**Hand-over after the visit: twin-head table tennis ball launcher**

The customer is a plastics moulder that makes sports goods and sells them by catalogue to schools and clubs. Coaches want a floor-standing launcher with two heads, so that one rally can mix two kinds of ball. They expect to sell 3,000 a year.

**In use**
- It stands behind the end of a standard table: 2,740 by 1,525 mm, 760 mm high.
- Balls are 40 mm and 2.7 g. At least 60 wait in the machine.
- Up to 80 balls a minute from one head; at least 35 when the heads alternate ball by ball.
- Ball speed up to 20 m/s. Topspin, backspin and sidespin, up to 60 turns a second on a hard drive.
- Each head reaches both far corners under power. Elevation, 10° down to 20° up, may be set by hand, without tools.
- Balls leave 800 to 1,100 mm above the floor.
- A teacher with a screwdriver can clear a dented ball without opening the housing.

**Limits**
- Stored in a bay 650 mm wide, 650 mm deep and 1,250 mm high, with the heads in any position.
- 20 kg at most; one person rolls it across a hall.
- It must not tip on a 10° slope, as the appliance standard asks.
- A hand leaning on a head with 50 N must break nothing.
- 230 V mains, rated 240 W.
- Indoors, 5 to 35 °C, with floor dust and stray balls.

**Must fit**
- The customer's control box, which has the stop key: a 5-pin GX16 socket.
- A catching net of up to 2 kg, tied on behind.

**Money and shop**
Works cost should stay near €350. Tool money must come back within three years. They have no welder, and final assembly is bench work with hand tools.

The designer's answer:

**What a rally asks of the machine**

1. **Cases.** A 2.7 g ball at 20 m/s carries 0.54 J. Sixty turns a second is 7.5 m/s at its surface, so a hard drive needs tyre speeds of 27.5 and 12.5 m/s. A head 100 mm off centre, panning 390 mm behind the table's edge, must turn atan(862/3,130) = 15.4° to reach the opposite corner. I allow ±20°.

**Getting balls up to two heads**

2. **Bowl at the bottom, balls pushed up one column.** A bowl above the heads needs no lift. But the heads reach 1,093 mm at full elevation, and a 127 mm bowl with a 44 mm ball track would make 1,264 mm, over the bay's limit. Below, the rim is 392 mm high and the balls' weight helps stability. The column is 50 x 3 mm aluminium tube: its 44 mm bore is the ball path, its wall the mast. Tipping the machine forward takes about 37 N·m, which is 8 MPa in the tube (section modulus 4.9 cm³).

3. **One feeder and a gate.** Two feeders and two columns would alternate faster, but double the motor, rotor, cup and mast. The cost aim rules them out. A three-pocket rotor at 180°/s gives 90 balls a minute. To change heads it pushes 168°, backs off 48° so that the queue sinks clear, and a servo swings the flap 114° at 400°/s: 0.93 + 0.27 + 0.29 = 1.49 s, or 40 balls a minute. A spring leaf in each branch holds the balls already past.

4. **A feeder that can be emptied from above.** The queue rises about 720 mm: 18 balls, 0.5 N. The gearmotor's 1.5 N·m gives 39 N at the 38 mm track radius; the reserve is for friction and dented balls. Current is limited at 2 N·m. Level springs on the stirrer break arches at the throat. One rotor screw and two stripper screws free stirrer, stripper and rotor through the bowl.

**Speed and spin from two wheels**

5. **Two wheels, and a barrel that rolls.** Three wheels per head would give sidespin without rolling. Six motors at 1.45 A take 8.7 A; with 2.1 A for the rest, that exceeds the 10 A which 240 W allows at 24 V. Two wheels on a barrel that turns ±90° do it with four motors. A sprung pin marks every 45°.

6. **86 mm wheels directly on the motors.** At 10,000 rpm the rim runs at 45 m/s. The 37 mm gap squeezes the ball 3 mm over a 27 mm path, so 0.54 J needs 20 N, or 10 N from each tyre. I estimate the grip at 28 N; friction has to be tested. Each wheel gives a ball 0.027 N·s, which its motor restores in 0.027 x 0.043/0.025 = 0.046 s. Plain DC motors without encoders serve the cost aim.

7. **One half-head, used four times.** The lower half is the upper one turned 180° about the barrel. Motor plate, shell, wheel cover and guard therefore need one tool each, which helps tool payback. The motor plate is die-cast aluminium: it holds the gap and carries away each motor's 9 W of loss. After a stop, the wheels need several seconds to run down. Guards over the outer half of each wheel alone would let a finger reach a tyre beside the barrel. Cover and guard therefore close the inner half too, down to the barrel, whose windows come no nearer than 16 mm to its middle. As drawn, no gap is wider than about 9 mm, and a test finger is 12 mm thick; a child's, at 8.6 mm, would pass, so the gaps must be narrowed, and this has to be tried. A mouth 22 mm ahead of the tyres would leave them in reach from the front. It stands 81 mm ahead, and a test finger is 80 mm long. That spares only 1 mm, and a small hand can enter the 44 mm bore beyond its fingers, so a longer mouth has to be worked out before release.

**Aiming**

8. **Pan by stepper and sector.** Moving a head to 100°/s in 0.1 s takes about 0.6 N·m, and bush friction about 0.4. A 0.36 N·m stepper cannot do that directly. An 18-tooth pinion on a sector of a 90-tooth wheel gives 1.8 N·m before losses, and full steps of 0.36°. Acetal bushes, their middles 46.5 mm apart, carry the neck; a post stops it at ±22°.

9. **Elevation by a knob.** Motors here would add two drives that nobody asked for. An M6 screw bears on a tail of the collar, and the head's weight keeps it there. The full range takes 16 turns. With 50 N on the nose, the steel bridge over the hose sees 11.7 N·m of twist: 3 x 11,700/(32 x 3.04²) = 119 MPa.

**Standing up and staying together**

10. **A 9.53 mm steel plate.** It carries the mast and is also ballast, about 6 kg at castor height.

11. **Strong pieces inside, skins outside.** Glass-filled nylon carries load in duct, fork, stub, neck and collar; ABS skins cover most of it. With no welder, the steel is laser-cut, bent and joined by screws and clinch nuts.

12. **Power and leads.** The enclosed 24 V, 10 A supply lies on the earthed plate. All drives at rated load take 7.9 A, 190 W. One outside cable joins base and shield. Wheel leads loop under the collar and pass down through the drive box, with slack for rolling.

**Making, at 3,000 a year**
- Housings, duct, fork, gears and bushes: injection moulded. Walls are mostly 2.2 to 3 mm, with draft. Opening edges lean 3.5° where mould halves meet, which saves slides.
- Motor plates: die-cast, then drilled and tapped.
- Base plate, stand, cheeks, carrier, bridges, net bracket: laser-cut, bent where needed.
- Barrels, arbors, rotor shaft, detent pins: turned.
- Ball leaves: stamped spring strip. Springs: coiled wire.
- Column: sawn from tube, cross-drilled and anodised.
- Bought: motors, servo, supply, bearings, castors, hoses, sensors, connectors.

**Assembly**
1. Castors, supply and feeder stand with motor and shaft onto the plate; then main board and cup.
2. Duct closed round the column between the cheeks, and bolted down.
3. Core and side covers, then bowl; rotor, stripper and stirrer through the bowl.
4. Drive boxes built round stub, stepper and neck, leads laid in.
5. Fork closed round column, flap and stubs; servo, board, shield and net bracket.
6. Hoses, collars and tilt blocks; then the heads, roll stops, detents and motor plugs.

**Check against the brief**

The narrower gaps at the wheels and longer mouths asked for above, and the wider castor stance, stronger pan stops and thicker bridges asked for below, are not yet in the model that follows. All hold up its release. Longer mouths also take more room and raise the loads on bridges and pan stops, so those sums must then be done again.
- 60 balls: met by volume; about 5 litres at 55% packing holds 80.
- Rate: 90 a minute from one head and 40 alternating, if every pocket fills; to be tested.
- 20 m/s and 60 turns a second: rim speed suffices; ball speed and spin to be tested. Whether a spinning ball, with 2 mm to spare all round, rubs in the long mouth has to be tested too.
- Topspin and backspin: met, by wheel speeds. Sidespin: met for one head at a time, by roll. Two heads rolled 90° each reach 115 mm to the side but stand 200 mm apart, so they must be panned apart.
- Far corners: met with the barrels unrolled, 15.4° of 20°, by one head at a time. Level and both aimed at their opposite corners, the 57 mm wide mouths would come within 200 − 2 x 280 x sin 15.4° = 51 mm, middle to middle, and touch, so the control box rules this out. A barrel rolled 90° reaches the opposite corner only while the other head is panned away. The buyer must say whether this will do; heads set wider apart would take room in the bay. Heads that are both panned inward can also collide, so the roll is keyed in at the control box, which limits the pans. If they touch, the steppers slip at 8 N or less.
- Elevation: met, −15° to +25°, by hand.
- Outlet height: met, 878 to 1,023 mm.
- Clearing a ball: met in the feeder, with three screws; missed for one that sticks fast in the duct, column or fork, which then have to be opened. A flexible rod 2 m long, not in the model yet, is to come with the machine, to push it on from the emptied feeder and out at the barrel, a way of about 1.5 m from the bowl's rim, for the fork lets no ball back; its passage past bends and leaves has to be tested.
- Bay: met as modelled; about 550 wide, 520 deep and 1,093 mm high at the worst head positions. The wider stance would leave some 10 mm, with its castors turned inward; to be worked out.
- Mass: met as modelled, 17.9 kg estimated, on four castors. The wider stance takes it to the limit, so it has to be weighed.
- 10° slope: about 15° estimated; to be tested.
- 50 N on a head: not shown for the bridge. Its 119 MPa of shear, to which the head's own weight adds, comes too near the 235/√3 = 136 MPa at which S235 yields, so it must be made thicker. It twists about 2°, and its screws, 22 mm apart, pull on the nylon with some 530 N; to be tested. A sideways 50 N tips the machine first; on the wider stance it will instead press a head against its pan post. At the mouth, 0.28 m from the pan axis, that is 14 N·m, or 390 N on a 6 mm nylon post 35.5 mm from the axis: about 190 MPa. The post must be made stronger, and so must the sector's 3 mm spokes, which take the same push. The sector's window has no room for a thicker post, so the whole stop has to be worked out anew.
- 230 V: met, by the supply. 240 W: not shown; the drives' 190 W leave 50 W for the supply's own loss, so it must be at least 79% efficient, which its data sheet has to confirm.
- Control socket: met, a 5-pin GX16 in the rear wall. Net: its bracket carries 2 kg at 23 MPa, against some 140 at yield; the model has no net, so tipping must be worked out with one.
- Temperature and dust: to be tested; the vents are open. Stray balls: met, 40 mm balls roll under the plate, which is 64.5 mm up.
- €350 and tool payback: not costed, which has to be done before release. One feeder, plain wheel motors and shared half-heads serve them.
- No welding: met. Hand tools: met if a bench press counts as one, which the customer must say; pins, bushes and clinch nuts are pressed in.

A weak spot that must go: a sideways push of some 16 N at head height can tip the machine. The castors must stand further out all round, on a plate that brings the machine to 20 kg: 50 N on a raised head needs 50 x 1.093/(20 x 9.81) = 0.28 m from centre of gravity to tipping line. A castor's wheels can stand 18 mm inside its stem and its brake 53 mm outside, which makes 2 x (0.28 + 0.018 + 0.053) = 0.70 m over the castors. They must be turned inward to enter the bay, at about 0.64 m; bay and mass must then be worked out again.

design.py (build123d, millimetres) builds the pieces and their assembly, and ends with product, the parts list, where each made piece names the folder of its shop programs. Its other words: bodies: what moves as one, the first standing still; joins: how the copies of a body hold; joints: a tree, each at 0 in the pose drawn; stops: copies that meet at the end of a range; couples: gears, screws, belts and cables; followers: pushed along until they touch; rolls: how it runs on the floor; springs: their two ends; cables: drawn only; order: each copy with the way it comes from, and how far; show: about six seconds of the product at work; along: threaded on before the wire is fixed; bends: pressed aside as the other moves; yearly: how many are made in a year; spec: the ratings, loads, sizes and flows of such a product; drives: what moves each axis; tools: tool points with their payload. Part 1 of 4:

FILE: design.py
"""Twin-head table tennis robot. +x is the way the balls fly; the near side is -y.

Pieces are built about the origin of their station:
base    on top of the base plate, on the column's axis
feeder  on top of the base plate, on the rotor's axis
shield  at the foot of the shield's neck, on the column's axis
pod     at the foot of a drive box, on its pan axis
head    on the tilt axis, with x along the barrel
wheel   in the middle of a wheel, with z toward its motor
"""

from functools import cache
from math import acos, asin, atan2, copysign, cos, degrees, hypot, pi, radians, sin, sqrt, tan

from build123d import *


# Ball path and mouldings
BALL = 40
BORE = 44
TUBE = 50  # column, barrels and neck journals: tube 50 x 3
BEND = 60  # centre line of the ball path's bends
WALL = 2.5
THIN = 2.2
DRAFT = 1
DIE_DRAFT, DIE_FILLET = (1.5, 3), 0.8  # the draft outside and inside of a die casting
PIN_DRAFT = 0.6
SHUT_OFF = 3.5  # the lean of an opening's edge at which the mould's halves shut on each other
FILLET, RIB_FILLET, CREASE = 1.2, 0.8, 0.5  # inside corners of the mouldings: between walls, at the roots of ribs and bosses, and where room is short
VESTIGE = 0.7  # room for what is left of a mould's gate
SEAM = 0.3
SLIT = 0.2  # each half of a split clamp stands back so far
PILOT = {2.9: 2.3, 3.5: 2.8}
CLEAR = {2.5: 2.9, 2.9: 3.3, 3: 3.4, 3.5: 4, 4: 4.5, 5: 5.5}
BOSS = {2.9: 6, 3.5: 7}
WELL = {2.9: 6.6, 3.5: 8}

# Plate and castors
CASTOR_H, CASTOR_D, CASTOR_TRAIL, CASTOR_STEM = 64.5, 50, 18, 8
PLATE_T, PLATE_CHAMFER = 9.53, 0.5  # its edges are chamfered, not rounded
DECK = CASTOR_H + PLATE_T
REAR_CASTOR = (-11, 148)
FRONT_CASTOR = (318, 62)
CASTORS = [(x, side * y) for x, y in (REAR_CASTOR, FRONT_CASTOR) for side in (-1, 1)]
PLATE_LOBE = [(-74, 0, 200), (-64, 70, 200), (-32, 168, 20), (18, 168, 20), (16, 66, 55), (210, 68)]
PLATE_DRUM_R, PLATE_NOSE = 105, (133, 72)  # the nose: radius about the feeder's axis, half width
AIR_HOLES, AIR_D = [(x, side * 45) for x in (78, 96, 114, 152, 170) for side in (-1, 1)], 10  # air enters beside the supply, and leaves by the grille

# Base housing
FEEDER_X = 252
COVER_REAR, COVER_FRONT, COVER_H = -39, 368, 173
COVER_FLANK = (54, 62)  # half width at the rear, and at the feeder's axis
DRUM_R, COVER_NOSE, COVER_EDGE = 98, 66, 22
PANEL = (12, 182, 31, 128)  # the raised panel: x from, x to, z from, z to
RIB_Z, RIB_W, RELIEF = (63, 87), 10, 1.8
SWITCH_AT, SWITCH_CUT = (9, 134), (19.2, 12.9)
CORE_REAR, CORE_H, CORE_HALF = -45, 175, 40
NOSE_R, NOSE_HALF, NOSE_SHOULDER = 129, 49, 66
RING_R, RING_H, RING_SKIRT = 77, 191, 164
THROAT_R = 60
SOCKET_R, SOCKET_H = 35.5, 240
HUMP = (199, 421, 266, 26)  # the grille's ridge: centre x and z of its arc, radius of the arc, half width
GRILLE = [62 + 6 * n for n in (0, 1, 2, 3, 4, 5, 7, 8, 9, 10, 11, 12)]
COVER_SCREWS = [(100, 52), (84, 152), (332, 26), (332, 112)]  # x, z
COVER_JOINT = 40  # how far to the near side the covers' bosses meet
ARCHES = [(-20.5, 114, 161, 16, 8), (150, 346, RING_SKIRT, 8, 22)]  # x from and to at the foot, height, rear and front radius
CORE_SCREWS = [(x, side * y) for x, y in ((-25.5, 44.2), (132, 46), (351, 54)) for side in (-1, 1)]
LUG_T, LUG_HALF, LUG_SLOT = 3, 5, 1.2  # the middle lugs locate the core; the others are slotted along x
SOCKET_SCREWS = [(62, -26), (62, 26)]
INLET_AT, INLET_CUT = (15, 46), (27.4, 31.4)  # y, z in the rear wall; IEC 60320 C14 with fuse drawer
JACKS_AT, JACK_D = [(-18, 13), (8, 13), (-17, 42)], 16  # GX16: head power (6 pins), head signals (3), control box (5)

# Bowl. Rows: height, set-back from the feeder's axis, half length, half width, fullness
BOWL_FOOT_R = 74
BOWL_ROWS = [(7, 0, 73, 73, 2), (24, 6, 96, 90, 2.2), (52, 13, 118, 103, 2.45), (88, 20, 136, 110, 2.7), (127, 25, 148, 115, 2.8)]
BOWL_RIM, BOWL_LIP = 12, 9
BOWL_SCREWS = [(66.5, angle) for angle in (90, 210, 330)]  # radius, angle
CORE_SPRUE, BOWL_SPRUE, SPRUE_POCKET = (66.5, 192), (66.5, 180), 8  # bowl and core each have a pocket for the other's sprue

# Feeder
TRACK_R = 38
CUP_R, CUP_FLOOR, CUP_LEG = 60.8, 114, 35
CUP_RIM = CUP_FLOOR + BORE
CUP_SCREWS = [(x, y) for x in (-CUP_LEG, CUP_LEG) for y in (-CUP_LEG, CUP_LEG)]
EXIT_ANGLE, SPOUT, RAIL = 30, 96, (15.6, 18.4)
ROOF_SCREWS = [(-6, -64.8), (-65, -12.5)]  # along and across the exit
ROOF_R, ROOF_BACK, ROOF_EAR = THROAT_R - 0.6, -5.5, 8.4
ROTOR_R, HUB_R, ARM_Z = 57, 16, (133, CUP_FLOOR + BALL)
POCKETS, POCKET_SWEEP, ARM_TIP = (30, 150, 270), 40, 1.2  # the last: the radius of the arms' pointed ends
ROTOR_TOP = 163
FEED_STEP, STROKE_END, BACK_OFF = 360 // len(POCKETS), 126, 48  # turns of the rotor: for each ball, to the end of a push, and back before the gate swings
SHAFT_D, SHAFT_SQUARE, SHAFT_HEAD, SHAFT_BORE, SHAFT_THREAD = 8, 6, 15, 12, 9
SHAFT_FOOT, SHAFT_SET, SHAFT_COLLAR, SHAFT_EASE, FLAT_FROM, SHAFT_TOP = 77, 83, 93, 1.7, 150, 166
BEARING_D, BEARING_W, BEARING_Z, CRUSH_RIB = 22, 7, (93, 104), 0.8  # 608, each pressed into six round ribs
STIR_R, STIR_T, STIR_Z, STIR_PEG, STIR_ANGLES = 14.5, 3, 220, 7, (60, 180, 300)  # the first: the springs' seats
STIR_SPRING, WIPER_ROOT = (7, 1, 50), 69  # outside, wire, length; the wiper is the same spring
INDEX_AT = (0, 50)
STEEL_T = 2.28
STAND_H, STAND_HALF, STAND_FOOT, STAND_LEN = 72, 46, 70, 108
STAND_SCREWS = [(x, y) for x in (-30, 30) for y in (-61, 61)]
FEED_MOTOR_SCREWS = [(15.5, angle) for angle in (0, 120, 240)]  # 37 mm gearmotor: M3 on a 31 mm circle
MAIN_BOARD, MAIN_BOARD_Z, STANDOFF, STANDOFF_D, BOARD_T = (100, 56), 38, 8, 4.2, 1.6
MAIN_HOLES = [(x, y) for x in (-46, 46) for y in (-19, 19)]
MAIN_PLUGS = {"supply": (-42, 7), "head power": (-42, -7), "head signals": (-28, -22), "control box": (-8, -22), "feeder": (28, -22), "index": (28, 22)}
SUPPLY, SUPPLY_X = (150, 62, 40), 147
SUPPLY_SCREWS = [(x, y) for x in (-60, 60) for y in (-22, 22)]
EARTH_AT = (30, 0)

# Duct and column
DUCT_Z = CUP_FLOOR + BORE / 2
DUCT_MOUTH = FEEDER_X - SPOUT
DUCT_KNEE, DUCT_SLOPE, DUCT_WALL, DUCT_TOP = 135, 36, 3, 232
TONGUE_HALF = 14  # the duct's tongue roofs the feeder's spout
COLUMN_FOOT, COLUMN_LEN, COLUMN_PEG, PEG_D = 156, 302, 20, 5
CHEEK_T, CHEEK_Y, CHEEK_FOOT = 3.04, 25.5, 51
CHEEK = [(-20, 0), (66, 0), (66, 62, 10), (38, 150, 10), (38, 169, 3), (14, 169, 2), (14, 150, 4), (-14, 150, 4), (-14, 169, 2), (-37.5, 169, 3), (-37.5, 150, 10), (-20, 100, 10)]
CHEEK_BOLTS = [(-30.5, 162), (31, 162), (-12, 92), (50, 62)]  # x, z
CHEEK_SCREWS = [(-8, 42.5), (54, 42.5)]
COVER_ANCHORS = [((40, 20), CHEEK_Y + CHEEK_T), ((FEEDER_X, 40), STAND_HALF)]  # x, z and y of the far cover's screws into the steel
DUCT_BOLTS, DUCT_BOSS = [(32, 222), (88, 69), (147, 102), (66, 130)], 8  # x, z

# Shield
COLUMN_TOP = 52
SHIELD_Z, SHIELD_H = DECK + COLUMN_FOOT + COLUMN_LEN - COLUMN_TOP, 286
SHIELD_SIDE = [(85, 20, 72), (140, 168, 300), (143, 360, 45)]
SHIELD_REAR, SHIELD_FRONT, SHIELD_APEX, SHIELD_CROWN = -38, 68, 105, 1000
SHIELD_NECK_R, SHIELD_CHIN, SHIELD_EDGE, NECK_BLEND = 35, 9, 7, 5
VEE, VEE_RELIEF = [(70, 300), (54, 200, 300), (0, 74, 21)], 4
NOTCH_Z, NOTCH_W = 266, 53
LEAD_SLOT = (-34, 8)  # end and width of the slot for a drive box's rear leads
SHIELD_SCREWS = [(-72, 88), (72, 88), (-112, 168), (112, 168), (0, 268)]  # y, z
SHIELD_JOINT = 34
GROMMET_AT, GROMMET_D = (-50, 56), 10  # y, z
BRACKET_W, BRACKET_LEN, BRACKET_SLOPE, BRACKET_Z, BRACKET_LIP, BRACKET_T = 200, 94, 20, 236, 15, 1.52
BRACKET_ROOT, BRACKET_NECK, BRACKET_EYE = 24, 8, (84, 10, 4)  # the eye: along the lip, above the shelf, diameter
BRACKET_SCREWS = [(-45, 250), (45, 250)]  # y, z

# Fork, gate and head board
PAN_Y = 100
GATE_Z, GATE_ANGLE, STUB_SEAT, FORK_TOP = 109, 45, 238, 272
GATE_R, GATE_ROOF, GATE_GROOVE, GATE_ISLAND = 27.6, 25.1, -24, 21.5  # the gate's chamber
FORK_BACK, FORK_FRONT, CARRIER_T = -28.6, 12, 4.76  # the first two: ends of the bolts' bosses
FORK_BOLTS = [(side * y, z) for y, z in ((31, 41), (56, 120), (70, 256), (130, 256)) for side in (-1, 1)]
WEB_T, FORK_WEB = 3, [(38, 33, 4), (38, 72, 10), (66, 118, 10), (137, 244, 6), (137, 263, 3), (40, 263, 3), (40, 186, 8)]
CARRIER = [(39, 33, 4), (39, 80, 10), (66, 114, 10), (135, 238, 6), (135, 263, 3), (14, 263, 3), (14, 256, 4)]
CARRIER_WINDOW = [(12, 70, 8), (100, 232, 8)]
FLAP_R, FLAP_HUB, FLAP_DISC, FLAP_PLAY = 27.1, 9, 2.7, 0.3
FLAP_BLADE = [(18.5, 17.5), (18.5, 19.5), (16, 21)]  # half of its section, about the gate's axis
FLAP_SWING, FLAP_TOE = 57, 13.5  # its turn to each side; from the blade's middle to the toes at its end
LEAF_T, LEAF_W, LEAF_BEND, LEAF_TIP = 0.15, 8, 1.2, 16  # the tip: from the middle of the ball path
PAWL_T, PAWL_TIP, PAWL_SLOPE, PAWL_LIP = 0.2, 12, 50, 4  # the fork's leaves
FORK_LEAF, FORK_LEAF_X, BALL_SENSOR = 18.5, 33, 60  # the first and last: how far up the branch
SERVO, SERVO_X, SERVO_EARS, SERVO_SEAT = (40.6, 20.2, 25.4), 36.5, (-14, 34), 43.5
SPLINE, SPLINE_TEETH, SPLINE_PLAY = (5.9, 5.3), 25, 0.05  # the standard 25T servo spline: over its tips and roots
HEAD_BOARD, HEAD_BOARD_AT = (120, 68), (32, 214)  # x, z
HEAD_HOLES = [(x, y) for x in (-56, 56) for y in (-30, 30)]
HEAD_PLUGS = {"power": (-26, -27), "signals": (24, -28), "servo": (0, -28)}
SIDE_PLUGS = {"upper wheel": (53, 11), "lower wheel": (53, -8), "stepper": (22, 28), "home": (42, 28), "ball": (42, -28)}  # the far side's; the near side's are at -x

# Drive box
POD_RISE = 303
BOX_H, BOX_R, BOX_NOSE, BOX_HALF, BOX_REAR = 66, 33.3, 3.5, 29.5, -91
CAP_FOOT, CAP_H, CAP_R, CAP_REAR = 63, 90, 36, -94
HOOD_H, HOOD_FRONT = 105, -27
VENT_AT, VENT_D = (-51, 35), 34
GROOVES = [-81 + 5.8 * n for n in range(9)]
CAP_SCREWS, CAP_SEAT = [(-83.5, -6), (-83.5, 6)], 80
LEAD_X, RIDGE_HALF, RIDGE_PROUD = 32, 14, 0.6  # the wheel leads pass down behind a ridge on the nose

# Pan drive
MODULE, PINION_TEETH, WHEEL_TEETH, SECTOR_TEETH, BACKLASH = 1, 18, 90, 13, 0.16
STEPPER_X = -MODULE * (PINION_TEETH + WHEEL_TEETH) / 2
STEPPER_SCREWS = [(x, y) for x in (-15.5, 15.5) for y in (-15.5, 15.5)]  # NEMA 17
MOTOR_DECK, GEAR_Z = (57, 60), (66.5, 73.5)
POST_X, POST_D, PAN_RANGE, PAN_STOP = -35.5, 6, 20, 22
BUSH_BORE, BUSH_D, BUSH_LEN, BUSH_FLANGE = 50.5, (54, 55.5), 8, (60, 2)
LOW_BUSH_Z, BUSH_GRIP = 5.5, 0.045
SECTOR_FOOT, BEAD, SNAP_ROOM = MOTOR_DECK[1] + BUSH_FLANGE[1], 0.4, 0.25  # the bead snaps into a groove of the neck, with room past it
SENSOR, HOME_AT = (6, 14), (-41, 9)  # the end of the sector's white rim leaves the home sensor at 16 degrees of pan

# Neck
NECK_R, NECK_FOOT, NECK_TOP, HOSE_SEAT, CUFF_D, SPIGOT_D = 29, 6.5, 99, 85, 52, 48
TILT_AT = (66, 150)  # x, z over the pod
ELEVATION, HIGHEST, LOWEST = 14, 25, -15
HOSE_BEND, HOSE_FOLDS, HOSE_D, HOSE_BORE, HOSE_WALL = 44, 11, 54, 45, 1.1
ARM_Y, ARM_FOOT = (31, 42), 90.6
ARM = [(-12, ARM_FOOT), (14, ARM_FOOT), (14, 106, 20), (32, 130, 30), (77, 140, 9), (77, 160, 9), (62, 185, 2), (27, 185, 2), (-12, 135, 40)]
BRIDGE_X, BRIDGE_Z, BRIDGE_T, BRIDGE_FOOT = (29, 61), 184, 3.04, 164  # its underside clears the hose at the lowest elevation
BLOCK_SCREWS, ARM_SCREWS, ARM_PILOT = [(34, 171), (56, 171)], [(x, sum(ARM_Y) / 2) for x in (34, 56)], 11  # x, z and x, y
BLOCK_X, BLOCK_Y, BLOCK_Z = (26, 76), (35, 51), (131, 185)  # y toward the near side
KNOB_AT, KNOB_D, KNOB_H, KNOB_BOLT = (43, -41), 30, 10, 50
NUT_Z, BOLT_HOLE = 166, 6.4
TAIL_LEN, TAIL_T, TAIL_Y = 29, 4.4, (37, 44)
TAIL_HUB, TAIL_WEB = 14, [(-26, 0), (-26, -2), (-21, -7.5, 5), (-2, -15.5, 6), (6, -2), (6, 0)]
PIVOT_D, PIVOT_SEAT, PIVOT_CORE, PIVOT_FLOOR = 6, 5.97, 4.8, 28

# Head
COLLAR_R, COLLAR_X, SPIGOT_LEN, BUSH_X = 30, (-20, 46), 12.5, 6
BARB, TIE = 0.8, (4.8, 1.2)  # a barb and a cable tie hold the hose
BARREL_X = (7, 214)  # the mouth keeps a test finger off the tyres
STOP_X, STOP_SLOT, STOP_END, STOP_BOSS = 19, 5.4, (-2.55, 2.6), 38  # the slot's end: height, corner radius
DETENT_X, DETENT_BOSS, DETENT_HOLE, DETENT_STEP = 27, 50, 3, 45
DETENT_PIN, DETENT_SPRING, DETENT_FREE, DETENT_THREAD = (4, 8), (3.8, 0.55, 8), 10.5, 11.5
SHELL_R, SHELL_X, SHELL_PEG_X = 36, (33, 80), 72
FIN = [(33, -37, 5), (68, -55, 3), (71, -46), (80, -31), (80, 19), (99, 30, 3), (70, 57, 4), (33, 39, 5)]
SHELL_SCREW, THIN_FIN = (53, 38), (10.5, 12.5)  # x, z; the thin fin's half thickness at its edge and its root
CLAMP_X, CLAMP_R, BAND_R = (63, 88), 29, (33, 30)  # the motor plates' clamp; its dark band stands out of the shells
CLAMP_BOLT, CLAMP_LUG = (SHELL_PEG_X, 31.5), (8.4, 8.2)  # x, z; diameter, height
NOSE_RING = (57, 6)
WINDOW_X, WINDOW_LAND, WINDOW_R = (90, 147), 16, 13
LEAF_REAR, LEAF_X, LEAF_FLAT, LEAF_SCREW, LEAF_NOTCH = 51.3, 56, 24.5, 2.5, (61, 77, 20)  # the notch: from, to, height
WHEEL_X, WHEEL_D, WHEEL_W, WHEEL_GAP = 116, 86, 18, 37
WHEEL_Z = (WHEEL_D + WHEEL_GAP) / 2
HUB_FACE, HUB_DISH = -5.5, 15
HUB_BORE = 7.96  # reamed true to the rim, and pressed onto the arbor's knurl
RIM_R, TYRE_R, TYRE_LIP, TYRE_KEYS = (33.5, 36), 30.5, 1.5, (32.1, 2.4, 18)  # the keys: radius, diameter, number
ARBOR_D, ARBOR_SEAT, ARBOR_BORE, ARBOR_Z, ARBOR_SET = 11, 8, 3.175, (-5, 6, 14), 11
MOTOR_FACE, MOTOR_D, MOTOR_LEN, MOTOR_HOLES, MOTOR_SHAFT = 17, 32, 38, 25, 3.16
PLATE_R, PLATE_FLOOR, WHEEL_ROOM, ARM_ANGLE = 31, 13, 46.5, 212.5
PLATE_RIM, PLATE_RIB, RIB_PITCH, RIB_START, RIB_FOOT = 3, 3.5, 9.5, 17, 10.5
MOTOR_SEAT, MOTOR_PASS, GAP_TRIM = 15, 13, 0.5  # the first: where the motor's screws bear
GATE_PAD = (32, 44)  # where the die's gate is broken off
MOTOR_ARM = [(62, 12), (62, 48, 4), (69, 48, 4), (91, 79), (WHEEL_X, 31), (99, 31, 10), (85, 26.9), (85, 12)]
CLAMP_WALL = [(62, 12), (62, 29.6), (67, 29.6, 1.5), (67, 35, 3), (70, 39, 4), (68, 47.5, 1.5), (85, 47.5), (85, 12)]
WHEEL_COVER_R, SKIRT_EDGE, WHEEL_COVER_FACE, CAN_D, CAN_END = 53, 13.5, 22, 38.5, 61
LEAD_ANGLE, LEAD_Z, WHEEL_PLUG = 225, 50.5, (8, 6, 6)  # the plug: width, height, and depth in its socket
CLIP = (8.5, 5.8, 8, 1)  # the leads' P-clip: from its screw to its loop, bore, width, thickness
GUARD_END, GUARD_T = -15, 2
COVER_VENTS = (26, -50)  # where each arc begins
WHEEL_COVER_SCREWS = [(26, 10), (26, 190)]  # radius, angle
GUARD_SCREWS = [(49.3, angle) for angle in (-30, 30, 90, 150)]  # radius, angle

# Standard and bought parts. Heads: diameter, height
TAPPING_HEAD = {2.9: (5.5, 2.4), 3.5: (6.6, 2.9)}
PAN_HEAD = {2.5: (5, 2.1), 3: (5.6, 2.4), 4: (8, 3.1)}
CAP_HEAD = {4: (7, 4), 5: (8.5, 5)}
HEX = {4: (7, 3.2), 6: (10, 5.2)}  # nuts: across flats, height
KEY = {3: 1.5, 4: 2, 5: 2.5}  # set screws: socket across flats
CLINCH = {4: (5.4, 7.9, 2)}  # self-clinching nuts: shank, body, height
BOLT_HEAD, LOCK_NUT, WASHER_T = 4, 7, 0.8
GEARBOX, FEED_MOTOR, FEED_MOTOR_BOSS = (37, 27), (34.5, 39), 12  # diameters and lengths
STEPPER, STEPPER_FLAT = (42.3, 38), 5
SOCKET_FLANGE, SOCKET_NOSE = 2, 8

ADD, CUT, KEEP = Mode.ADD, Mode.SUBTRACT, Mode.INTERSECT
PLAN = Plane.XY
SIDE = Plane.XZ  # sketches in x, z; heights run toward the near side
FRONT = Plane.YZ  # sketches in y, z; heights run forward
EXIT = Plane.XY.rotated((0, 0, -EXIT_ANGLE))  # a ball leaves the feeder along its -x


# ---------------------------------------------------------------- Features


def slope(angle):
    return tan(radians(angle))


def polar(radius, angle):
    return radius * cos(radians(angle)), radius * sin(radians(angle))


def round_at(sketch, radius, *points):
    """Rounds the corners of a sketch that lie nearest to the points."""
    fillet([sketch.vertices().sort_by_distance((*point, 0))[0] for point in points], radius)


def outline(*corners):
    """A polygon; a corner's third number is its radius."""
    with BuildSketch() as sketch:
        Polygon(*[corner[:2] for corner in corners], align=None)
        for corner in corners:
            if len(corner) > 2:
                round_at(sketch, corner[2], corner[:2])
    return sketch.sketch


def oblong(x0, x1, y0, y1, radius=None):
    return outline(*[(x, y, radius) if radius else (x, y) for x, y in ((x0, y0), (x1, y0), (x1, y1), (x0, y1))])


def disc(d, at=(0, 0)):
    with BuildSketch() as sketch:
        with Locations(at):
            Circle(d / 2)
    return sketch.sketch


def both_ways(half, axis=1):
    """The corners of a symmetric outline from those of one half."""
    other = [(*(-v if n == axis else v for n, v in enumerate(c[:2])), *c[2:]) for c in half if c[axis]]
    return [*half, *reversed(other)]


def inset_by(corners, amount):
    """An outline moved inward all round; its radii follow."""
    area = sum(a[0] * b[1] - b[0] * a[1] for a, b in zip(corners, [*corners[1:], corners[0]]))
    return outline(*beside([corners[-1], *corners, corners[0]], copysign(1, area) * amount)[1:-1])


def beside(corners, left):
    """The corners of a line that runs parallel to another, on its left."""
    ways = [atan2(b[1] - a[1], b[0] - a[0]) for a, b in zip(corners, corners[1:])]
    moved = []
    for (x, y, *radius), before, after in zip(corners, [ways[0], *ways], [*ways, ways[-1]]):
        turn = (after - before + pi) % (2 * pi) - pi
        reach, across = left / cos(turn / 2), before + turn / 2 + pi / 2
        radius = [r - left * copysign(1, turn) for r in radius if turn]
        moved.append((x + reach * cos(across), y + reach * sin(across), *[r for r in radius if r > 0]))
    return moved


def prism(sketch, start, end, lean=0, plane=PLAN, mode=ADD):
    """Extrudes a sketch from one height to another; it narrows toward the end by a draft of lean degrees."""
    first = plane.offset(start)
    way = plane.z_dir * copysign(1, end - start)
    with BuildPart() as feature:
        extrude((first * sketch).faces(), abs(end - start), dir=way)
        if lean:
            sides = [face for face in feature.faces() if abs(face.normal_at().dot(way)) < 0.5]
            draft(sides, Plane(first.origin, z_dir=way), lean)
    return add(feature.part, mode=mode)


def turned(corners, at=(0, 0), plane=PLAN, mode=ADD):
    """Revolves an outline of (radius, height) about the plane's normal through a point."""
    origin = plane.from_local_coords((*at, 0))
    section = Plane(origin, plane.x_dir, -plane.y_dir) * outline(*corners)
    return revolve(section.faces(), Axis(origin, plane.z_dir), mode=mode)


def peg(d, start, end, at=(0, 0), lean=0, plane=PLAN, mode=ADD):
    """A round boss or hole, d across at its start; it widens toward the end by a draft of lean degrees."""
    return turned([(0, start), (d / 2, start), (d / 2 + abs(end - start) * slope(lean), end), (0, end)], at, plane, mode)


def hole(d, start, end, at=(0, 0), lean=0, plane=PLAN):
    return peg(d, start, end, at, lean, plane, CUT)


def pilot(screw, mouth, depth, at, plane=PLAN):
    """The cored hole of a thread-forming screw, with its lead-in; depth has the sign of its way."""
    r, lead = PILOT[screw] / 2, copysign(0.5, depth)
    turned([(0, mouth), (r + 0.4, mouth), (r, mouth + lead), (r - abs(depth) * slope(PIN_DRAFT), mouth + depth), (0, mouth + depth)], at, plane, CUT)


def sensor_seat(end, mouth, at=(0, 0), plane=PLAN):
    """The cored hole that a sensor is glued into."""
    hole(SENSOR[0] + 0.04, end, mouth, at, PIN_DRAFT, plane)


def edges_at(part, height, plane=PLAN):
    """The edges that lie level at a height over a plane."""
    return [edge for edge in part.edges() if all(abs(plane.to_local_coords(edge @ t).Z - height) < 0.001 for t in (0, 0.3, 1))]


def trough(sketch, mouth, floor, lean, plane=PLAN, radius=FILLET, mode=CUT):
    """A drafted pocket whose floor is rounded into its walls."""
    with BuildPart() as room:
        prism(sketch, mouth, floor, lean, plane)
        fillet(edges_at(room, floor, plane), radius)
    return add(room.part, mode=mode)


def webbed(part, sketch, thickness, plane):
    """A flat web on a half shell's parting face, rounded into the walls that stand out of it."""
    prism(sketch, 0, thickness, plane=plane)
    rim = (plane.offset(thickness) * sketch).wire()
    fillet([edge for edge in edges_at(part, thickness, plane) if rim.distance_to(edge @ 0.5) > 0.01], FILLET)


def rooted(d, start, end, at=(0, 0), lean=0, plane=PLAN, radius=RIB_FILLET, mode=ADD):
    """A boss like peg's, whose end is rounded into the floor that it stands on."""
    root, sunk = d / 2 + abs(end - start) * slope(lean), end + copysign(0.5, end - start)
    return turned([(0, start), (d / 2, start), (root, end, radius), (root + 1.2 * radius, end), (root + 1.2 * radius, sunk), (0, sunk)], at, plane, mode)


def slab(x, y, z, mode=ADD):
    prism(oblong(*x, *y), *z, mode=mode)


def band(points, width, radius=BEND):
    """The face of a strip along a line with rounded corners."""
    line = [(*point, radius) for point in points]
    return outline(*beside(line, width / 2), *reversed(beside(line, -width / 2)))


def slot(a, b, width):
    with BuildSketch() as sketch:
        with Locations(((a[0] + b[0]) / 2, (a[1] + b[1]) / 2)):
            SlotCenterToCenter(hypot(b[0] - a[0], b[1] - a[1]), width, rotation=degrees(atan2(b[1] - a[1], b[0] - a[0])))
    return sketch.sketch


def star(at, inner, outer, width):
    """Six vent slots about a point."""
    with BuildSketch() as sketch:
        with Locations(at), PolarLocations((inner + outer) / 2, 6):
            SlotOverall(outer - inner, width)
    return sketch.sketch


def flatted(d, flat):
    """The section of a shaft with a flat on its +x side."""
    with BuildSketch() as sketch:
        Circle(d / 2)
        add(oblong(flat, d, -d, d), mode=CUT)
    return sketch.sketch


def splined(play=0):
    """The section of the servo's output."""
    return outline(*[polar((SPLINE[n % 2] + play) / 2, n * 180 / SPLINE_TEETH) for n in range(2 * SPLINE_TEETH)])


def hexagon(across):
    with BuildSketch() as sketch:
        RegularPolygon(across / 2, 6, major_radius=False)
    return sketch.sketch


def teeth(number, angles):
    """Involute teeth of 20 degrees at the given angles, each rooted a little inside the root circle."""
    pitch = MODULE * number / 2
    base, root, tip = pitch * cos(radians(20)), pitch - 1.25 * MODULE, pitch + MODULE
    involute = lambda r: tan(acos(base / r)) - acos(base / r)
    half = lambda r: degrees((pi * MODULE - BACKLASH) / (4 * pitch) + involute(pitch) - involute(r))
    low = max(base, root)
    flank = [(r, half(r)) for r in (low, (low + tip) / 2, tip)]
    with BuildSketch() as sketch:
        for angle in angles:
            with BuildLine():
                for side in (-1, 1):
                    ThreePointArc(*[polar(r, angle + side * a) for r, a in flank])
                Line(polar(tip, angle - half(tip)), polar(tip, angle + half(tip)))
                Polyline(*[polar(r, angle + side * half(low)) for r, side in ((low, -1), (root - 0.5, -1), (root - 0.5, 1), (low, 1))])
            make_face()
    return sketch.sketch


# ---------------------------------------------------------------- Outer bodies; with an inset they give the room inside


def flank_y(x):
    return COVER_FLANK[0] + (COVER_FLANK[1] - COVER_FLANK[0]) * (x - COVER_REAR) / (FEEDER_X - COVER_REAR)


@cache
def cover_body(inset):
    """The near side of the base: flank, drum and nose under one rounded edge."""
    rear, front, nose = COVER_REAR + inset, COVER_FRONT - inset, COVER_NOSE - inset
    with BuildSketch() as plan:
        add(outline((rear - 5, 0), (rear - 5, inset - flank_y(rear - 5)), (FEEDER_X, inset - COVER_FLANK[1]), (FEEDER_X, -nose), (front + 5, -nose), (front + 5, 0)))
        add(disc(2 * (DRUM_R - inset), (FEEDER_X, 0)))
        split(bisect_by=Plane.XZ)
        round_at(plan, 14 + inset, (FEEDER_X - 77, -60))
        round_at(plan, 45 + inset, (FEEDER_X + 73, -nose))
    with BuildPart() as body:
        prism(plan.sketch, -40, COVER_H + 10)
        prism(outline((rear, -40), (front, -40), (front, COVER_H - inset, 68 - inset), (rear, COVER_H - inset, 26 - inset)), 0, 110, plane=SIDE, mode=KEEP)
        rim = [e for e in body.edges() if e.bounding_box().max.Y < -1 and e.bounding_box().max.Z > 0 and (e.bounding_box().min.Z > 0 or not rear + 1 < e.center().X < front - 1)]
        fillet(rim, COVER_EDGE - inset)
    return body.part


@cache
def core_body(inset):
    """The dark spine, the nose and the ring under the bowl."""
    foot = -1 if inset else 0
    with BuildPart() as body:
        turned([(0, foot), (NOSE_R - inset, foot), (NOSE_R - inset - 3, RING_H - 8 - inset, NOSE_SHOULDER - inset), (0, RING_H - 7 - inset)], (FEEDER_X, 0))
        prism(oblong(FEEDER_X, FEEDER_X + 150, inset - NOSE_HALF, NOSE_HALF - inset), foot, RING_H, DRAFT, mode=KEEP)
        fillet([e for e in body.edges() if abs(e.center().Y) > 40 and e.center().X > FEEDER_X + 1 and e.center().Z > 1], FILLET if inset else 2)
        with BuildPart() as spine:
            prism(oblong(CORE_REAR + inset, FEEDER_X, inset - CORE_HALF, CORE_HALF - inset), foot, CORE_H - inset, DRAFT)
            fillet(spine.edges().filter_by(Axis.Y).group_by(Axis.Z)[-1].sort_by(Axis.X)[0], 7 - inset)
            if inset:
                fillet([e for e in spine.edges() if abs(e.center().Y) > 1 and e.center().X < FEEDER_X - 1 and e.center().Z > 1], FILLET)
        with BuildPart() as ring:
            peg(2 * (RING_R - inset), RING_H - inset, foot, (FEEDER_X, 0), DRAFT)
            if inset:
                fillet(edges_at(ring, RING_H - inset), FILLET)
        if not inset:
            on_ring = [e for e in body.edges() if e.length > 20 and all(abs(hypot((e @ t).X - FEEDER_X, (e @ t).Y) - RING_R) < 0.4 and CORE_H - 1 < (e @ t).Z < RING_H - 1 for t in (0, 0.5, 1))]
            fillet(on_ring, CREASE)
    return body.part


@cache
def socket_body(inset):
    """The column's socket, whose ramp carries the grille's ridge."""
    r, top, foot = SOCKET_R - inset, SOCKET_H - inset, CORE_H - inset
    with BuildSketch() as plan:
        add(disc(2 * (r + 1)))
        add(oblong(0, 200, -r - 1, r + 1))
    with BuildPart() as ridge:
        with Locations(Pos(HUMP[0], 0, HUMP[1]) * Rot(90, 0, 0)):
            Torus(HUMP[2], HUMP[3] - inset)
        slab((15, 195), (-r, r), (foot, top - 1), KEEP)
    with BuildPart() as body:
        prism(plan.sketch, foot, top + 1, DRAFT)
        ramp = outline((-50, 0), (210, 0), (210, CORE_H + 6 - inset), (72 - inset, CORE_H + 7 - inset, 62 + inset), (32 - inset / 2, top, 12 - inset), (-50, top))
        prism(ramp, -50, 50, plane=SIDE, mode=KEEP)
        fillet([e for e in body.edges() if e.bounding_box().min.Z > foot + 1 and e.center().X < 199 and (abs(e.center().Y) > 20 or e.center().X < 0)], 5 - inset)
        add(ridge.part)
        if not inset:
            fillet(body.faces().filter_by(GeomType.TORUS).sort_by(SortBy.AREA)[-1].edges(), FILLET)
    return body.part


def bowl_ring(z, back, length, width, fullness, grow=0):
    """One level of the bowl: a superellipse."""
    reach = lambda a: (abs(cos(a) / (length + grow)) ** fullness + abs(sin(a) / (width + grow)) ** fullness) ** (-1 / fullness)
    turns = [n * pi / 14 for n in range(28)]
    points = [(reach(a) * cos(a) - back, reach(a) * sin(a), z) for a in turns]
    return Face(Wire([Edge.make_spline(points, periodic=True, parameters=list(range(29)))]))


def bowl_rows(inset):
    """The bowl's levels, moved in square to its wall."""
    rows = []
    for n, (z, back, length, width, fullness) in enumerate(BOWL_ROWS):
        below, above = BOWL_ROWS[max(n - 1, 0)], BOWL_ROWS[min(n + 1, len(BOWL_ROWS) - 1)]
        lean = atan2((above[2] + above[3] - below[2] - below[3]) / 2, above[0] - below[0])
        rows.append((z + inset * sin(lean), back, length - inset * cos(lean), width - inset * cos(lean), fullness))
    return rows


@cache
def bowl_body(inset):
    rows = bowl_rows(inset)
    with BuildPart() as body:
        loft([bowl_ring(*row) for row in rows])
    return body.part


def crown(radius, centre):
    """Trims a body to a large sphere."""
    with Locations(Pos(*centre) * Rot(90, 0, 0) * Rot(0, 0, 180)):
        Sphere(radius, mode=KEEP)


@cache
def shield_body(side, inset):
    """Half of the shield: side 1 is the crowned front with its V, -1 the flat back."""
    start, back = -side if inset else 0, -110 if side > 0 else 40
    off_seam = lambda edges: [e for e in edges if side * e.center().X > 0.5]

    def close_top():
        crown(SHIELD_CROWN - inset, (back, 0, SHIELD_H - sqrt(SHIELD_CROWN**2 - back**2)))

    with BuildPart() as body:
        prism(inset_by(both_ways(SHIELD_SIDE, 0), inset), start, SHIELD_FRONT + 5 if side > 0 else SHIELD_REAR + inset, 1.5, FRONT)
        if side > 0:
            crown(SHIELD_CROWN - inset, (SHIELD_FRONT - SHIELD_CROWN, 0, SHIELD_APEX))
        face = max((f for f in body.faces() if side * f.center().X > 30), key=lambda f: f.area)
        fillet(face.edges(), (22 if side > 0 else 12) - inset)
        close_top()
        fillet(off_seam(body.faces().sort_by(Axis.Z)[-1].edges()), SHIELD_EDGE - inset)
        with BuildPart() as neck:
            r, chin = SHIELD_NECK_R - inset, SHIELD_CHIN if side > 0 else 0
            prism(slot((-10 * side, 0), (chin, 0), 2 * r), inset, 32)
            prism(oblong(-r, r, inset, 40), start, side * 50, PIN_DRAFT, FRONT, KEEP)
        if not inset:
            on_neck = lambda point: hypot(max(side * point.X - chin, 0), point.Y) < r + 0.01 and 19 < point.Z < 31
            fillet([e for e in off_seam(body.edges()) if all(on_neck(e @ t) for t in (0, 0.5, 1))], NECK_BLEND)
        if side > 0:
            with BuildPart() as vee:
                prism(inset_by(both_ways(VEE, 0), inset - 4), 44, SHIELD_FRONT + 8, 12, FRONT)
                crown(SHIELD_CROWN + VEE_RELIEF - inset, (SHIELD_FRONT - SHIELD_CROWN, 0, SHIELD_APEX))
                close_top()
                fillet(vee.faces().sort_by(Axis.Z)[-1].edges().sort_by(Axis.X)[-1], SHIELD_EDGE - inset)
    return body.part


def stadium(front, rear, half, corner):
    """The plan of a drive box: round in front, with rounded corners behind."""
    with BuildSketch() as plan:
        add(disc(2 * half, (front, 0)))
        add(outline((front, -half), (front, half), (rear, half, corner), (rear, -half, corner)) if corner else oblong(rear, front, -half, half))
    return plan.sketch


def nose_ridge(radius):
    """The plan of the ridge on a nose of that radius."""
    grow = radius - BOX_R
    return oblong(0, BOX_NOSE + radius + RIDGE_PROUD, -RIDGE_HALF - grow, RIDGE_HALF + grow, 4 + grow)


@cache
def box_body(inset):
    top = BOX_H + (1 if inset else 0)
    with BuildPart() as body:
        with BuildPart() as bay:
            prism(oblong(BOX_REAR + inset, 0, inset - BOX_HALF, BOX_HALF - inset), top, inset, DRAFT)
            prism(outline((BOX_REAR + inset, top), (BOX_REAR + inset + 5, inset), (0, inset), (0, top)), -40, 40, plane=SIDE, mode=KEEP)
            fillet([e for e in bay.edges() if e.center().X < -1 and e.center().Z < top - 1], 6 - inset)
        with BuildPart() as drum:
            prism(stadium(BOX_NOSE, -27 + inset, BOX_R - inset, 14 - inset), top, inset, PIN_DRAFT)
            fillet(drum.faces().sort_by(Axis.Z)[0].edges(), 3 - inset)
        creases = body.edges(Select.NEW).sort_by(SortBy.LENGTH)[-2:]
        with BuildPart() as ridge:
            prism(nose_ridge(BOX_R - inset), top, inset, PIN_DRAFT)
            fillet(ridge.faces().sort_by(Axis.Z)[0].edges(), 3 - inset)
        if not inset:
            fillet([e for e in body.edges(Select.NEW) if e.length > 10 and e.center().X > BOX_R - 2], RIB_FILLET)
            fillet([body.edges().sort_by_distance(crease @ 0.5)[0] for crease in creases], FILLET)
    return body.part


@cache
def cap_body(inset):
    foot, rear, half = CAP_FOOT - (1 if inset else 0), CAP_REAR + inset, CAP_R - inset
    with BuildPart() as body:
        with BuildPart() as hood:
            prism(oblong(rear, HOOD_FRONT - inset, -half, half), foot, HOOD_H + 1, DRAFT)
            prism(outline((rear, foot), (0, foot), (0, HOOD_H - inset), (rear + 1, HOOD_H - inset, 19 - inset)), -40, 40, plane=SIDE, mode=KEEP)
            fillet([e for e in hood.edges() if abs(e.center().Y) > 30 and e.center().Z > foot + 1 and e.center().X < HOOD_FRONT - 5], 8 - inset)
        peg(2 * (NECK_R + 1.6 + inset), CAP_H - 6, HOOD_H + 1, lean=DRAFT, mode=CUT)
        with BuildPart() as lid:
            prism(stadium(BOX_NOSE, -50, half, 0), foot, CAP_H - inset, DRAFT)
            fillet([e for e in lid.faces().sort_by(Axis.Z)[-1].edges() if e.center().X > -45], 4 - inset)
        with BuildPart() as ridge:
            prism(nose_ridge(half), foot, CAP_H - inset, DRAFT)
            fillet(ridge.faces().sort_by(Axis.Z)[-1].edges(), 4 - inset)
    return body.part


@cache
def shell_body(inset):
    """Half of the head: a ring that rises to a thick fin above, and has a thin one below."""
    r = SHELL_R - inset
    with BuildPart() as body:
        start = -1 if inset else 0
        prism(outline((-start, -60), (inset - THIN_FIN[0], -60), (inset - THIN_FIN[1], -20), (-r / 2, 0), polar(r - 0.1, 168), (inset - 24, 60), (-start, 60)), SHELL_X[0] - 1, 100, plane=FRONT)
        peg(2 * r, SHELL_X[0] - 1, 100, plane=FRONT)
        prism(inset_by(FIN, inset), start, 40, DRAFT, SIDE, KEEP)
    return body.part


# ---------------------------------------------------------------- Base


def plate_holes():
    """Each hole of the base plate but the air holes: place, diameter, and whether it is tapped."""
    tapped = [(at, CASTOR_STEM) for at in CASTORS] + [((x, side * y), 5) for x, y in CHEEK_SCREWS for side in (-1, 1)]
    tapped += [(at, 4) for at in (*CORE_SCREWS, EARTH_AT, *[(FEEDER_X + x, y) for x, y in STAND_SCREWS])]
    return [(at, d, True) for at, d in tapped] + [((SUPPLY_X + x, y), CLEAR[3], False) for x, y in SUPPLY_SCREWS]


def open_holes():
    """The tapped holes whose mouths lie open under the plate."""
    return [(at, d) for at, d, tapped in plate_holes() if tapped and at not in CASTORS]


def plate_outline():
    nose_r, nose_y = PLATE_NOSE
    with BuildSketch() as plan:
        add(disc(2 * nose_r, (FEEDER_X, 0)))
        add(oblong(FEEDER_X, FEEDER_X + nose_r + 1, -nose_y, nose_y), mode=KEEP)
        add(outline(*both_ways(PLATE_LOBE)))
        add(disc(2 * PLATE_DRUM_R, (FEEDER_X, 0)))
        for radius, x, y in ((25, -80, 68), (40, 76, nose_y), (22, 112, nose_y)):
            round_at(plan, radius, (FEEDER_X + x, y), (FEEDER_X + x, -y))
    return plan.sketch


def make_base_plate():
    with BuildPart() as plate:
        prism(plate_outline(), -PLATE_T, 0)
        chamfer(edges_at(plate, 0), PLATE_CHAMFER)
        for at, d in open_holes():
            hole(d, -PLATE_T, 0, at)
        for at in AIR_HOLES:
            hole(AIR_D, -PLATE_T, 0, at)
        chamfer(edges_at(plate, -PLATE_T), PLATE_CHAMFER)
        for at, d, _ in plate_holes():
            hole(d, -PLATE_T, 0, at)
    return plate.part


def flank_plane():
    """The flat outside of the near cover; x and z on it are nearly those of the base."""
    along = Vector(FEEDER_X - COVER_REAR, COVER_FLANK[0] - COVER_FLANK[1], 0).normalized()
    return Plane((0, -flank_y(0), 0), along, (along.Y, -along.X, 0))


@cache
def cover_seat():
    """What the core takes out of a side cover."""
    with BuildPart() as seat:
        for x0, x1, half in ((-90, FEEDER_X, CORE_HALF), (FEEDER_X, 420, NOSE_HALF)):
            prism(outline((110, -50), (-half - 50 * slope(DRAFT), -50), (230 * slope(DRAFT) - half, 230), (110, 230)), x0, x1, plane=FRONT)
        peg(2 * (RING_R + SEAM), RING_H, -50, (FEEDER_X, 0), DRAFT)
    return seat.part


def side_cover(boss, ends):
    """A cover as it stands on the near side, with bosses of that diameter; each has its place and the height at which it ends."""
    x0, x1, z0, z1 = PANEL
    rib = lambda r, z, half: [(r - 2, z - half - 2), (r + RELIEF, z - half + RELIEF), (r + RELIEF, z + half - RELIEF), (r - 2, z + half + 2)]
    with BuildPart() as cover:
        add(cover_body(0))
        prism(outline((x0, z0, 20), (x1, z0), (x1, z1), (x0, z1, 26)), -0.5, RELIEF, 45, flank_plane())
        for z in RIB_Z:
            turned(rib(DRUM_R, z, RIB_W / 2), (FEEDER_X, 0))
            prism(outline((148, z), (186, z - RIB_W / 2), (186, z + RIB_W / 2)), 1, RELIEF + 0.6, plane=flank_plane())
        slab((-60, 400), (-120, 10), (-50, VESTIGE), CUT)  # the covers hang on their screws, clear of the plate
        with BuildPart(mode=CUT):
            add(cover_body(WALL))
            prism(outline((x0 + 2, z0 + 2, 18), (x1 - 22, z0 + 2), (x1 - 22, z1 - 2), (x0 + 2, z1 - 2, 24)), -WALL - 0.5, RELIEF - WALL, 45, flank_plane())
            for z in RIB_Z:
                turned(rib(DRUM_R - WALL, z, RIB_W / 2 - 1), (FEEDER_X, 0))
            add(cover_seat())
            for at, end in ends:
                peg(boss, end, 100, at, PIN_DRAFT, SIDE, CUT)
    return cover.part


def make_near_cover():
    with BuildPart() as cover:
        add(side_cover(BOSS[3.5], [(at, COVER_JOINT) for at in COVER_SCREWS]))
        for at in COVER_SCREWS:
            pilot(3.5, COVER_JOINT, (flank_y(at[0]) if at[0] < FEEDER_X else COVER_NOSE) - COVER_JOINT - 2, at, SIDE)
        (x, z), (w, h) = SWITCH_AT, SWITCH_CUT
        prism(oblong(x - w / 2, x + w / 2, z - h / 2, z + h / 2), -5, 5, plane=flank_plane(), mode=CUT)
    return cover.part


def far_bosses():
    return [(at, -COVER_JOINT) for at in COVER_SCREWS] + COVER_ANCHORS


def make_far_cover():
    with BuildPart() as cover:
        add(side_cover(WELL[3.5] + 3.6, far_bosses()))
        for at in COVER_SCREWS:
            peg(WELL[3.5] + 3.6, -COVER_JOINT, 0, at, PIN_DRAFT, SIDE)
        for at, end in far_bosses():
            hole(WELL[3.5], end + WALL, 100, at, PIN_DRAFT, SIDE)
            hole(CLEAR[3.5 if end < 0 else 4], end, end + WALL, at, plane=SIDE)
        mirror(about=Plane.XZ, mode=Mode.REPLACE)
    return cover.part


@cache
def core_arches():
    """The openings in the core's sides, which the covers close."""
    with BuildPart() as arches:
        for x0, x1, top, rear, front in ARCHES:
            lean = (top + 1) * slope(SHUT_OFF)
            prism(outline((x0, -1), (x1, -1), (x1 - lean, top, front), (x0 + lean, top, rear)), -120, 120, plane=SIDE)
    return arches.part


def rear_wall():
    """The outside of the core's rear wall; its heights run rearward."""
    return Plane((CORE_REAR, 0, 0), (0, -1, 0), (-cos(radians(DRAFT)), 0, sin(radians(DRAFT))))


def core_ports():
    (y, z), (w, h) = INLET_AT, INLET_CUT
    with BuildSketch() as ports:
        add(oblong(y - w / 2, y + w / 2, z - h / 2, z + h / 2, 1))
        for at in JACKS_AT:
            add(disc(JACK_D + 0.4, at))
    return ports.sketch


def roof_ears(width):
    """The stripper's two ears; wider, the notches by which they leave through the throat."""
    with BuildSketch() as ears:
        for x, y in (on_exit(*screw) for screw in ROOF_SCREWS):
            add(slot((x, y), (0.85 * x, 0.85 * y), width))
    return ears.sketch


def throat():
    with BuildPart() as room:
        peg(2 * THROAT_R, RING_SKIRT + 1, RING_H + 1, (FEEDER_X, 0), DRAFT)
        for ear in roof_ears(ROOF_EAR + 0.8).faces():
            prism(Pos(FEEDER_X, 0) * ear, RING_SKIRT + 1, RING_H + 1, -SHUT_OFF)
    return room.part


def make_core():
    bowl_screws = [(FEEDER_X + x, y) for x, y in (polar(*screw) for screw in BOWL_SCREWS)]
    with BuildPart() as core:
        add(core_body(0))
        with BuildPart(mode=CUT):
            add(core_body(WALL))
            rooted(2 * (THROAT_R + THIN), RING_SKIRT + 1, RING_H - WALL, (FEEDER_X, 0), DRAFT, radius=FILLET, mode=CUT)
            for at in bowl_screws:
                peg(BOSS[3.5], RING_H - 14, RING_H, at, PIN_DRAFT, mode=CUT)
                peg(3, RING_H - 13, RING_H, (FEEDER_X + (at[0] - FEEDER_X) * 0.95, at[1] * 0.95), PIN_DRAFT, mode=CUT)
        add(core_arches(), mode=CUT)
        add(throat(), mode=CUT)
        for at in bowl_screws:
            pilot(3.5, RING_H, -12, at)
        x, y = polar(*BOWL_SPRUE)
        hole(SPRUE_POCKET, RING_H - VESTIGE, RING_H, (FEEDER_X + x, y), 30)
        for opening in (slot((0, 0), (13, 0), 59), oblong(76, 150, -20, 20, 6), *[disc(CLEAR[3.5], at) for at in SOCKET_SCREWS]):
            prism(opening, CORE_H - WALL - 1, CORE_H + 1, mode=CUT)
        for x, y in CORE_SCREWS:
            wall = CORE_HALF if x < FEEDER_X else NOSE_HALF
            root, end = copysign(wall - 1, y), y + copysign(LUG_HALF, y)
            prism(outline((x - LUG_HALF, root), (x + LUG_HALF, root), (x + LUG_HALF, end, 4), (x - LUG_HALF, end, 4)), 0, LUG_T)
            slotted = not ARCHES[0][1] < x < ARCHES[1][0]
            prism(slot((x - LUG_SLOT / 2, y), (x + LUG_SLOT / 2, y), CLEAR[4]) if slotted else disc(CLEAR[4], (x, y)), 0, LUG_T, mode=CUT)
        prism(core_ports(), CORE_REAR - 1, CORE_REAR + 5, plane=FRONT, mode=CUT)
    return core.part


def grille():
    with BuildSketch() as slots:
        for x in GRILLE:
            add(slot((x, -17), (x, 17), 2.4))
    return slots.sketch


def ring_room():
    with BuildPart() as room:
        peg(2 * (RING_R + SEAM), CORE_H + 10, CORE_H - 1, (FEEDER_X, 0), SHUT_OFF)
    return room.part


def make_column_socket():
    with BuildPart() as socket:
        add(socket_body(0))
        with BuildPart(mode=CUT):
            add(socket_body(THIN))
            for at in SOCKET_SCREWS:
                peg(BOSS[3.5], CORE_H, SOCKET_H, at, PIN_DRAFT, mode=CUT)
        add(ring_room(), mode=CUT)
        hole(TUBE + 2 * SEAM, SOCKET_H - 5, SOCKET_H + 1)
        prism(grille(), CORE_H, SOCKET_H, mode=CUT)
        for at in SOCKET_SCREWS:
            pilot(3.5, CORE_H, 20, at)
    return socket.part


def bowl_rim(inset):
    """The rolled rim: a ring that is rounded on its outer edge."""
    top, *shape = BOWL_ROWS[-1]
    r = BOWL_LIP - 2 - inset
    levels = [(top - BOWL_LIP - inset, r + 0.25), (top - inset - r, r), *[(top - inset - r + r * sin(radians(a)), r * cos(radians(a))) for a in (22, 45, 68, 90)]]
    with BuildPart() as rim:
        loft([bowl_ring(z, *shape, BOWL_RIM - BOWL_LIP + 2 + grow) for z, grow in levels], ruled=True)
    return rim.part

def make_bowl():
    top, foot = BOWL_ROWS[-1][0], BOWL_ROWS[0][0]
    with BuildPart() as bowl:
        with BuildPart():
            add(bowl_rim(0))
            add(bowl_rim(WALL), mode=CUT)
        add(bowl_body(0))
        fillet(min(edges_at(bowl, top - WALL), key=lambda edge: edge.length), FILLET)
        turned([(0, 0), (BOWL_FOOT_R - 0.2, 0, 1), (BOWL_FOOT_R, foot + 2), (0, foot + 2)])
        add(bowl_body(WALL), mode=CUT)
        turned([(0, -1), (THROAT_R, -1), (THROAT_R, WALL), (BOWL_FOOT_R - 3, WALL, FILLET), (BOWL_FOOT_R - 2.6, foot + 4), (0, foot + 4)], mode=CUT)
        prism(roof_ears(ROOF_EAR + 0.8), 0, WALL, mode=CUT)
        for screw in BOWL_SCREWS:
            hole(CLEAR[3.5], 0, WALL, polar(*screw))
        hole(SPRUE_POCKET, VESTIGE, 0, polar(*CORE_SPRUE), 30)
    return bowl.part


# ---------------------------------------------------------------- Feeder
# The pockets are a ball deep, so the balls above lie well over the stripper's edge and roll onto it. Between hubs and throat 44 mm stay free.
# The wiper, a spring across the track, meets a ball that has only half dropped. A rail in the floor peels the balls out of the pockets.
# To clear a dented ball, three screws are undone from the bowl, and stirrer, stripper and rotor lift out. Running backward empties the column.


def stand_line():
    """The middle of the stand's sheet, in y and z."""
    leg, top = STAND_HALF - STEEL_T / 2, STAND_H - STEEL_T / 2
    return [(-STAND_FOOT, STEEL_T / 2), (-leg, STEEL_T / 2), (-leg, top), (leg, top), (leg, STEEL_T / 2), (STAND_FOOT, STEEL_T / 2)]


def make_feeder_stand():
    with BuildPart() as stand:
        prism(band(stand_line(), STEEL_T, 1.5 * STEEL_T), -STAND_LEN / 2, STAND_LEN / 2, plane=FRONT)
        for d, places in ((FEED_MOTOR_BOSS + 0.5, [(0, 0)]), (CLEAR[3], [polar(*screw) for screw in FEED_MOTOR_SCREWS]), (CLINCH[4][0], CUP_SCREWS)):
            for at in places:
                hole(d, STAND_H - STEEL_T, STAND_H, at)
        for at in STAND_SCREWS:
            hole(CLEAR[4], 0, STEEL_T, at)
        for x, y in MAIN_HOLES:
            hole(STANDOFF_D, STAND_HALF - STEEL_T, STAND_HALF, (x, MAIN_BOARD_Z + y), plane=SIDE)
        hole(CLINCH[4][0], STEEL_T - STAND_HALF, -STAND_HALF, (0, COVER_ANCHORS[1][0][1]), plane=SIDE)
    return stand.part


def on_exit(along, across):
    point = EXIT.from_local_coords((along, across, 0))
    return point.X, point.Y


def exit_lane(width, back=0, on=0):
    """The ball's way out of the cup: a tangent, and a bend into the middle plane."""
    return band([on_exit(back, -TRACK_R), (-TRACK_R / sin(radians(EXIT_ANGLE)), 0), (-SPOUT - on, 0)], width)


def cup_plan(inset):
    with BuildSketch() as plan:
        add(disc(2 * (CUP_R + WALL - inset)))
        add(exit_lane(BORE + 1 + 2 * (WALL - inset), on=10 if inset else 0))
        round_at(plan, FILLET + inset, (-CUP_R, BORE / 2))
        round_at(plan, 20 + inset, on_exit(0, -CUP_R))
    return plan.sketch


def wiper_seat():
    """The hole in the cup's rim that the wiper is glued into."""
    with BuildPart() as room:
        peg(STIR_SPRING[0] + 0.06, CUP_R - 1, WIPER_ROOT + 30, (0, CUP_RIM), PIN_DRAFT, SIDE)
    return room.part


def past_spout():
    """What the leaning end of the spout takes off the cup; the floor runs up to the duct."""
    under = CUP_FLOOR - WALL
    with BuildPart() as room:
        prism(oblong(-SPOUT - 20, 0.6 - SPOUT, -30, 30), under, CUP_RIM, -SHUT_OFF)
    return room.part


def make_feeder_cup():
    under = CUP_FLOOR - WALL
    low, high = BEARING_Z
    seat = BEARING_D / 2 + 0.12
    with BuildPart() as cup:
        prism(cup_plan(0), CUP_RIM, under, PIN_DRAFT)
        for screw in ROOF_SCREWS:
            peg(BOSS[2.9] + 0.5, CUP_RIM, CUP_RIM - 12, on_exit(*screw), -PIN_DRAFT)
        peg(STIR_SPRING[0] + 4.4, CUP_R + 0.2, WIPER_ROOT, (0, CUP_RIM), plane=SIDE)
        trough(cup_plan(WALL), CUP_RIM, CUP_FLOOR, PIN_DRAFT)
        add([wiper_seat(), past_spout()], mode=CUT)
        prism(oblong(6 - CUP_R, -6, -RAIL[1], -RAIL[0]), CUP_FLOOR - 1, ARM_Z[0] - 2, PIN_DRAFT, EXIT)
        fillet([e for e in edges_at(cup, CUP_FLOOR) if e.geom_type == GeomType.LINE and hypot(e.center().X, e.center().Y) < CUP_R - 2], RIB_FILLET)
        rooted(BEARING_D + 5, low, under, lean=PIN_DRAFT, radius=FILLET)
        turned([(0, low), (seat + 0.5, low), (seat, low + 0.5), (seat, low + BEARING_W), (seat - 1.3, low + BEARING_W), (seat - 1.4, high), (seat, high), (seat, high + BEARING_W), (seat + 0.6, CUP_FLOOR), (0, CUP_FLOOR)], mode=CUT)
        for angle in range(0, 360, 60):
            for shoulder, mouth in ((low + BEARING_W, low + 1), (high, high + BEARING_W - 1)):
                turned([(0, shoulder), (CRUSH_RIB, shoulder), (CRUSH_RIB, mouth - copysign(1, mouth - shoulder)), (CRUSH_RIB - 0.3, mouth), (0, mouth)], polar(BEARING_D / 2 - 0.045 + CRUSH_RIB, angle))
        for at in CUP_SCREWS:
            rooted(11.5, STAND_H, under, at, PIN_DRAFT, radius=FILLET)
            hole(7.6, STAND_H + WALL, CUP_FLOOR, at, PIN_DRAFT)
            hole(CLEAR[4], STAND_H, STAND_H + WALL, at)
        rooted(SENSOR[0] + 4, under - 8, under, INDEX_AT, PIN_DRAFT)
        sensor_seat(CUP_FLOOR, under - 8, INDEX_AT)
        for screw in ROOF_SCREWS:
            pilot(2.9, CUP_RIM, -10, on_exit(*screw))
    return cup.part


def make_stripper():
    top, lane = CUP_RIM + WALL, Plane(EXIT.origin, EXIT.x_dir, -EXIT.y_dir)
    with BuildSketch() as roof:
        Circle(ROOF_R)
        add(EXIT * oblong(-CUP_R, 0, -CUP_R, ROOF_BACK), mode=KEEP)
        Circle(HUB_R + 1, mode=CUT)
        add(roof_ears(ROOF_EAR))
    with BuildPart() as stripper:
        prism(roof.sketch, CUP_RIM, top)
        prism(outline((0, CUP_RIM + 0.9), (0, top), (-2.5, top)), 0, CUP_R + 10, plane=lane, mode=CUT)
        for screw in ROOF_SCREWS:
            hole(CLEAR[2.9], CUP_RIM, top, on_exit(*screw))
    return stripper.part


def rotor_plan(inset):
    with BuildSketch() as plan:
        Circle(ROTOR_R - inset)
        for angle in POCKETS:
            start, run = polar(TRACK_R, angle), polar(50, angle + POCKET_SWEEP)
            add(slot(start, (start[0] + run[0], start[1] + run[1]), BALL + 3 + 2 * inset), mode=CUT)
        round_at(plan, 4 - inset, *[polar(ROTOR_R, angle + 45) for angle in POCKETS])
        round_at(plan, ARM_TIP, *[polar(ROTOR_R, angle - 12) for angle in POCKETS])
    return plan.sketch


def make_rotor():
    foot = BEARING_Z[1] + BEARING_W
    with BuildPart() as rotor:
        prism(rotor_plan(0), *ARM_Z, DRAFT)
        peg(2 * HUB_R, ARM_Z[1], ROTOR_TOP, lean=-DRAFT)
        with BuildPart(mode=CUT):
            trough(rotor_plan(THIN), ARM_Z[0], ARM_Z[1] - THIN, DRAFT, radius=RIB_FILLET, mode=ADD)
            trough(disc(2 * (HUB_R - THIN)), ARM_Z[1] - THIN - 2, ROTOR_TOP - THIN, DRAFT, mode=ADD)
        rooted(12, foot, ROTOR_TOP - THIN, lean=DRAFT, radius=FILLET)
        hole(SHAFT_D + 0.05, ROTOR_TOP, foot, lean=PIN_DRAFT)
        for angle in range(0, 360, 90):
            prism(oblong(SHAFT_SQUARE / 2 + 0.03, 5, -3, 3), ROTOR_TOP, FLAT_FROM + 1, PIN_DRAFT, PLAN.rotated((0, 0, angle)))
    return rotor.part
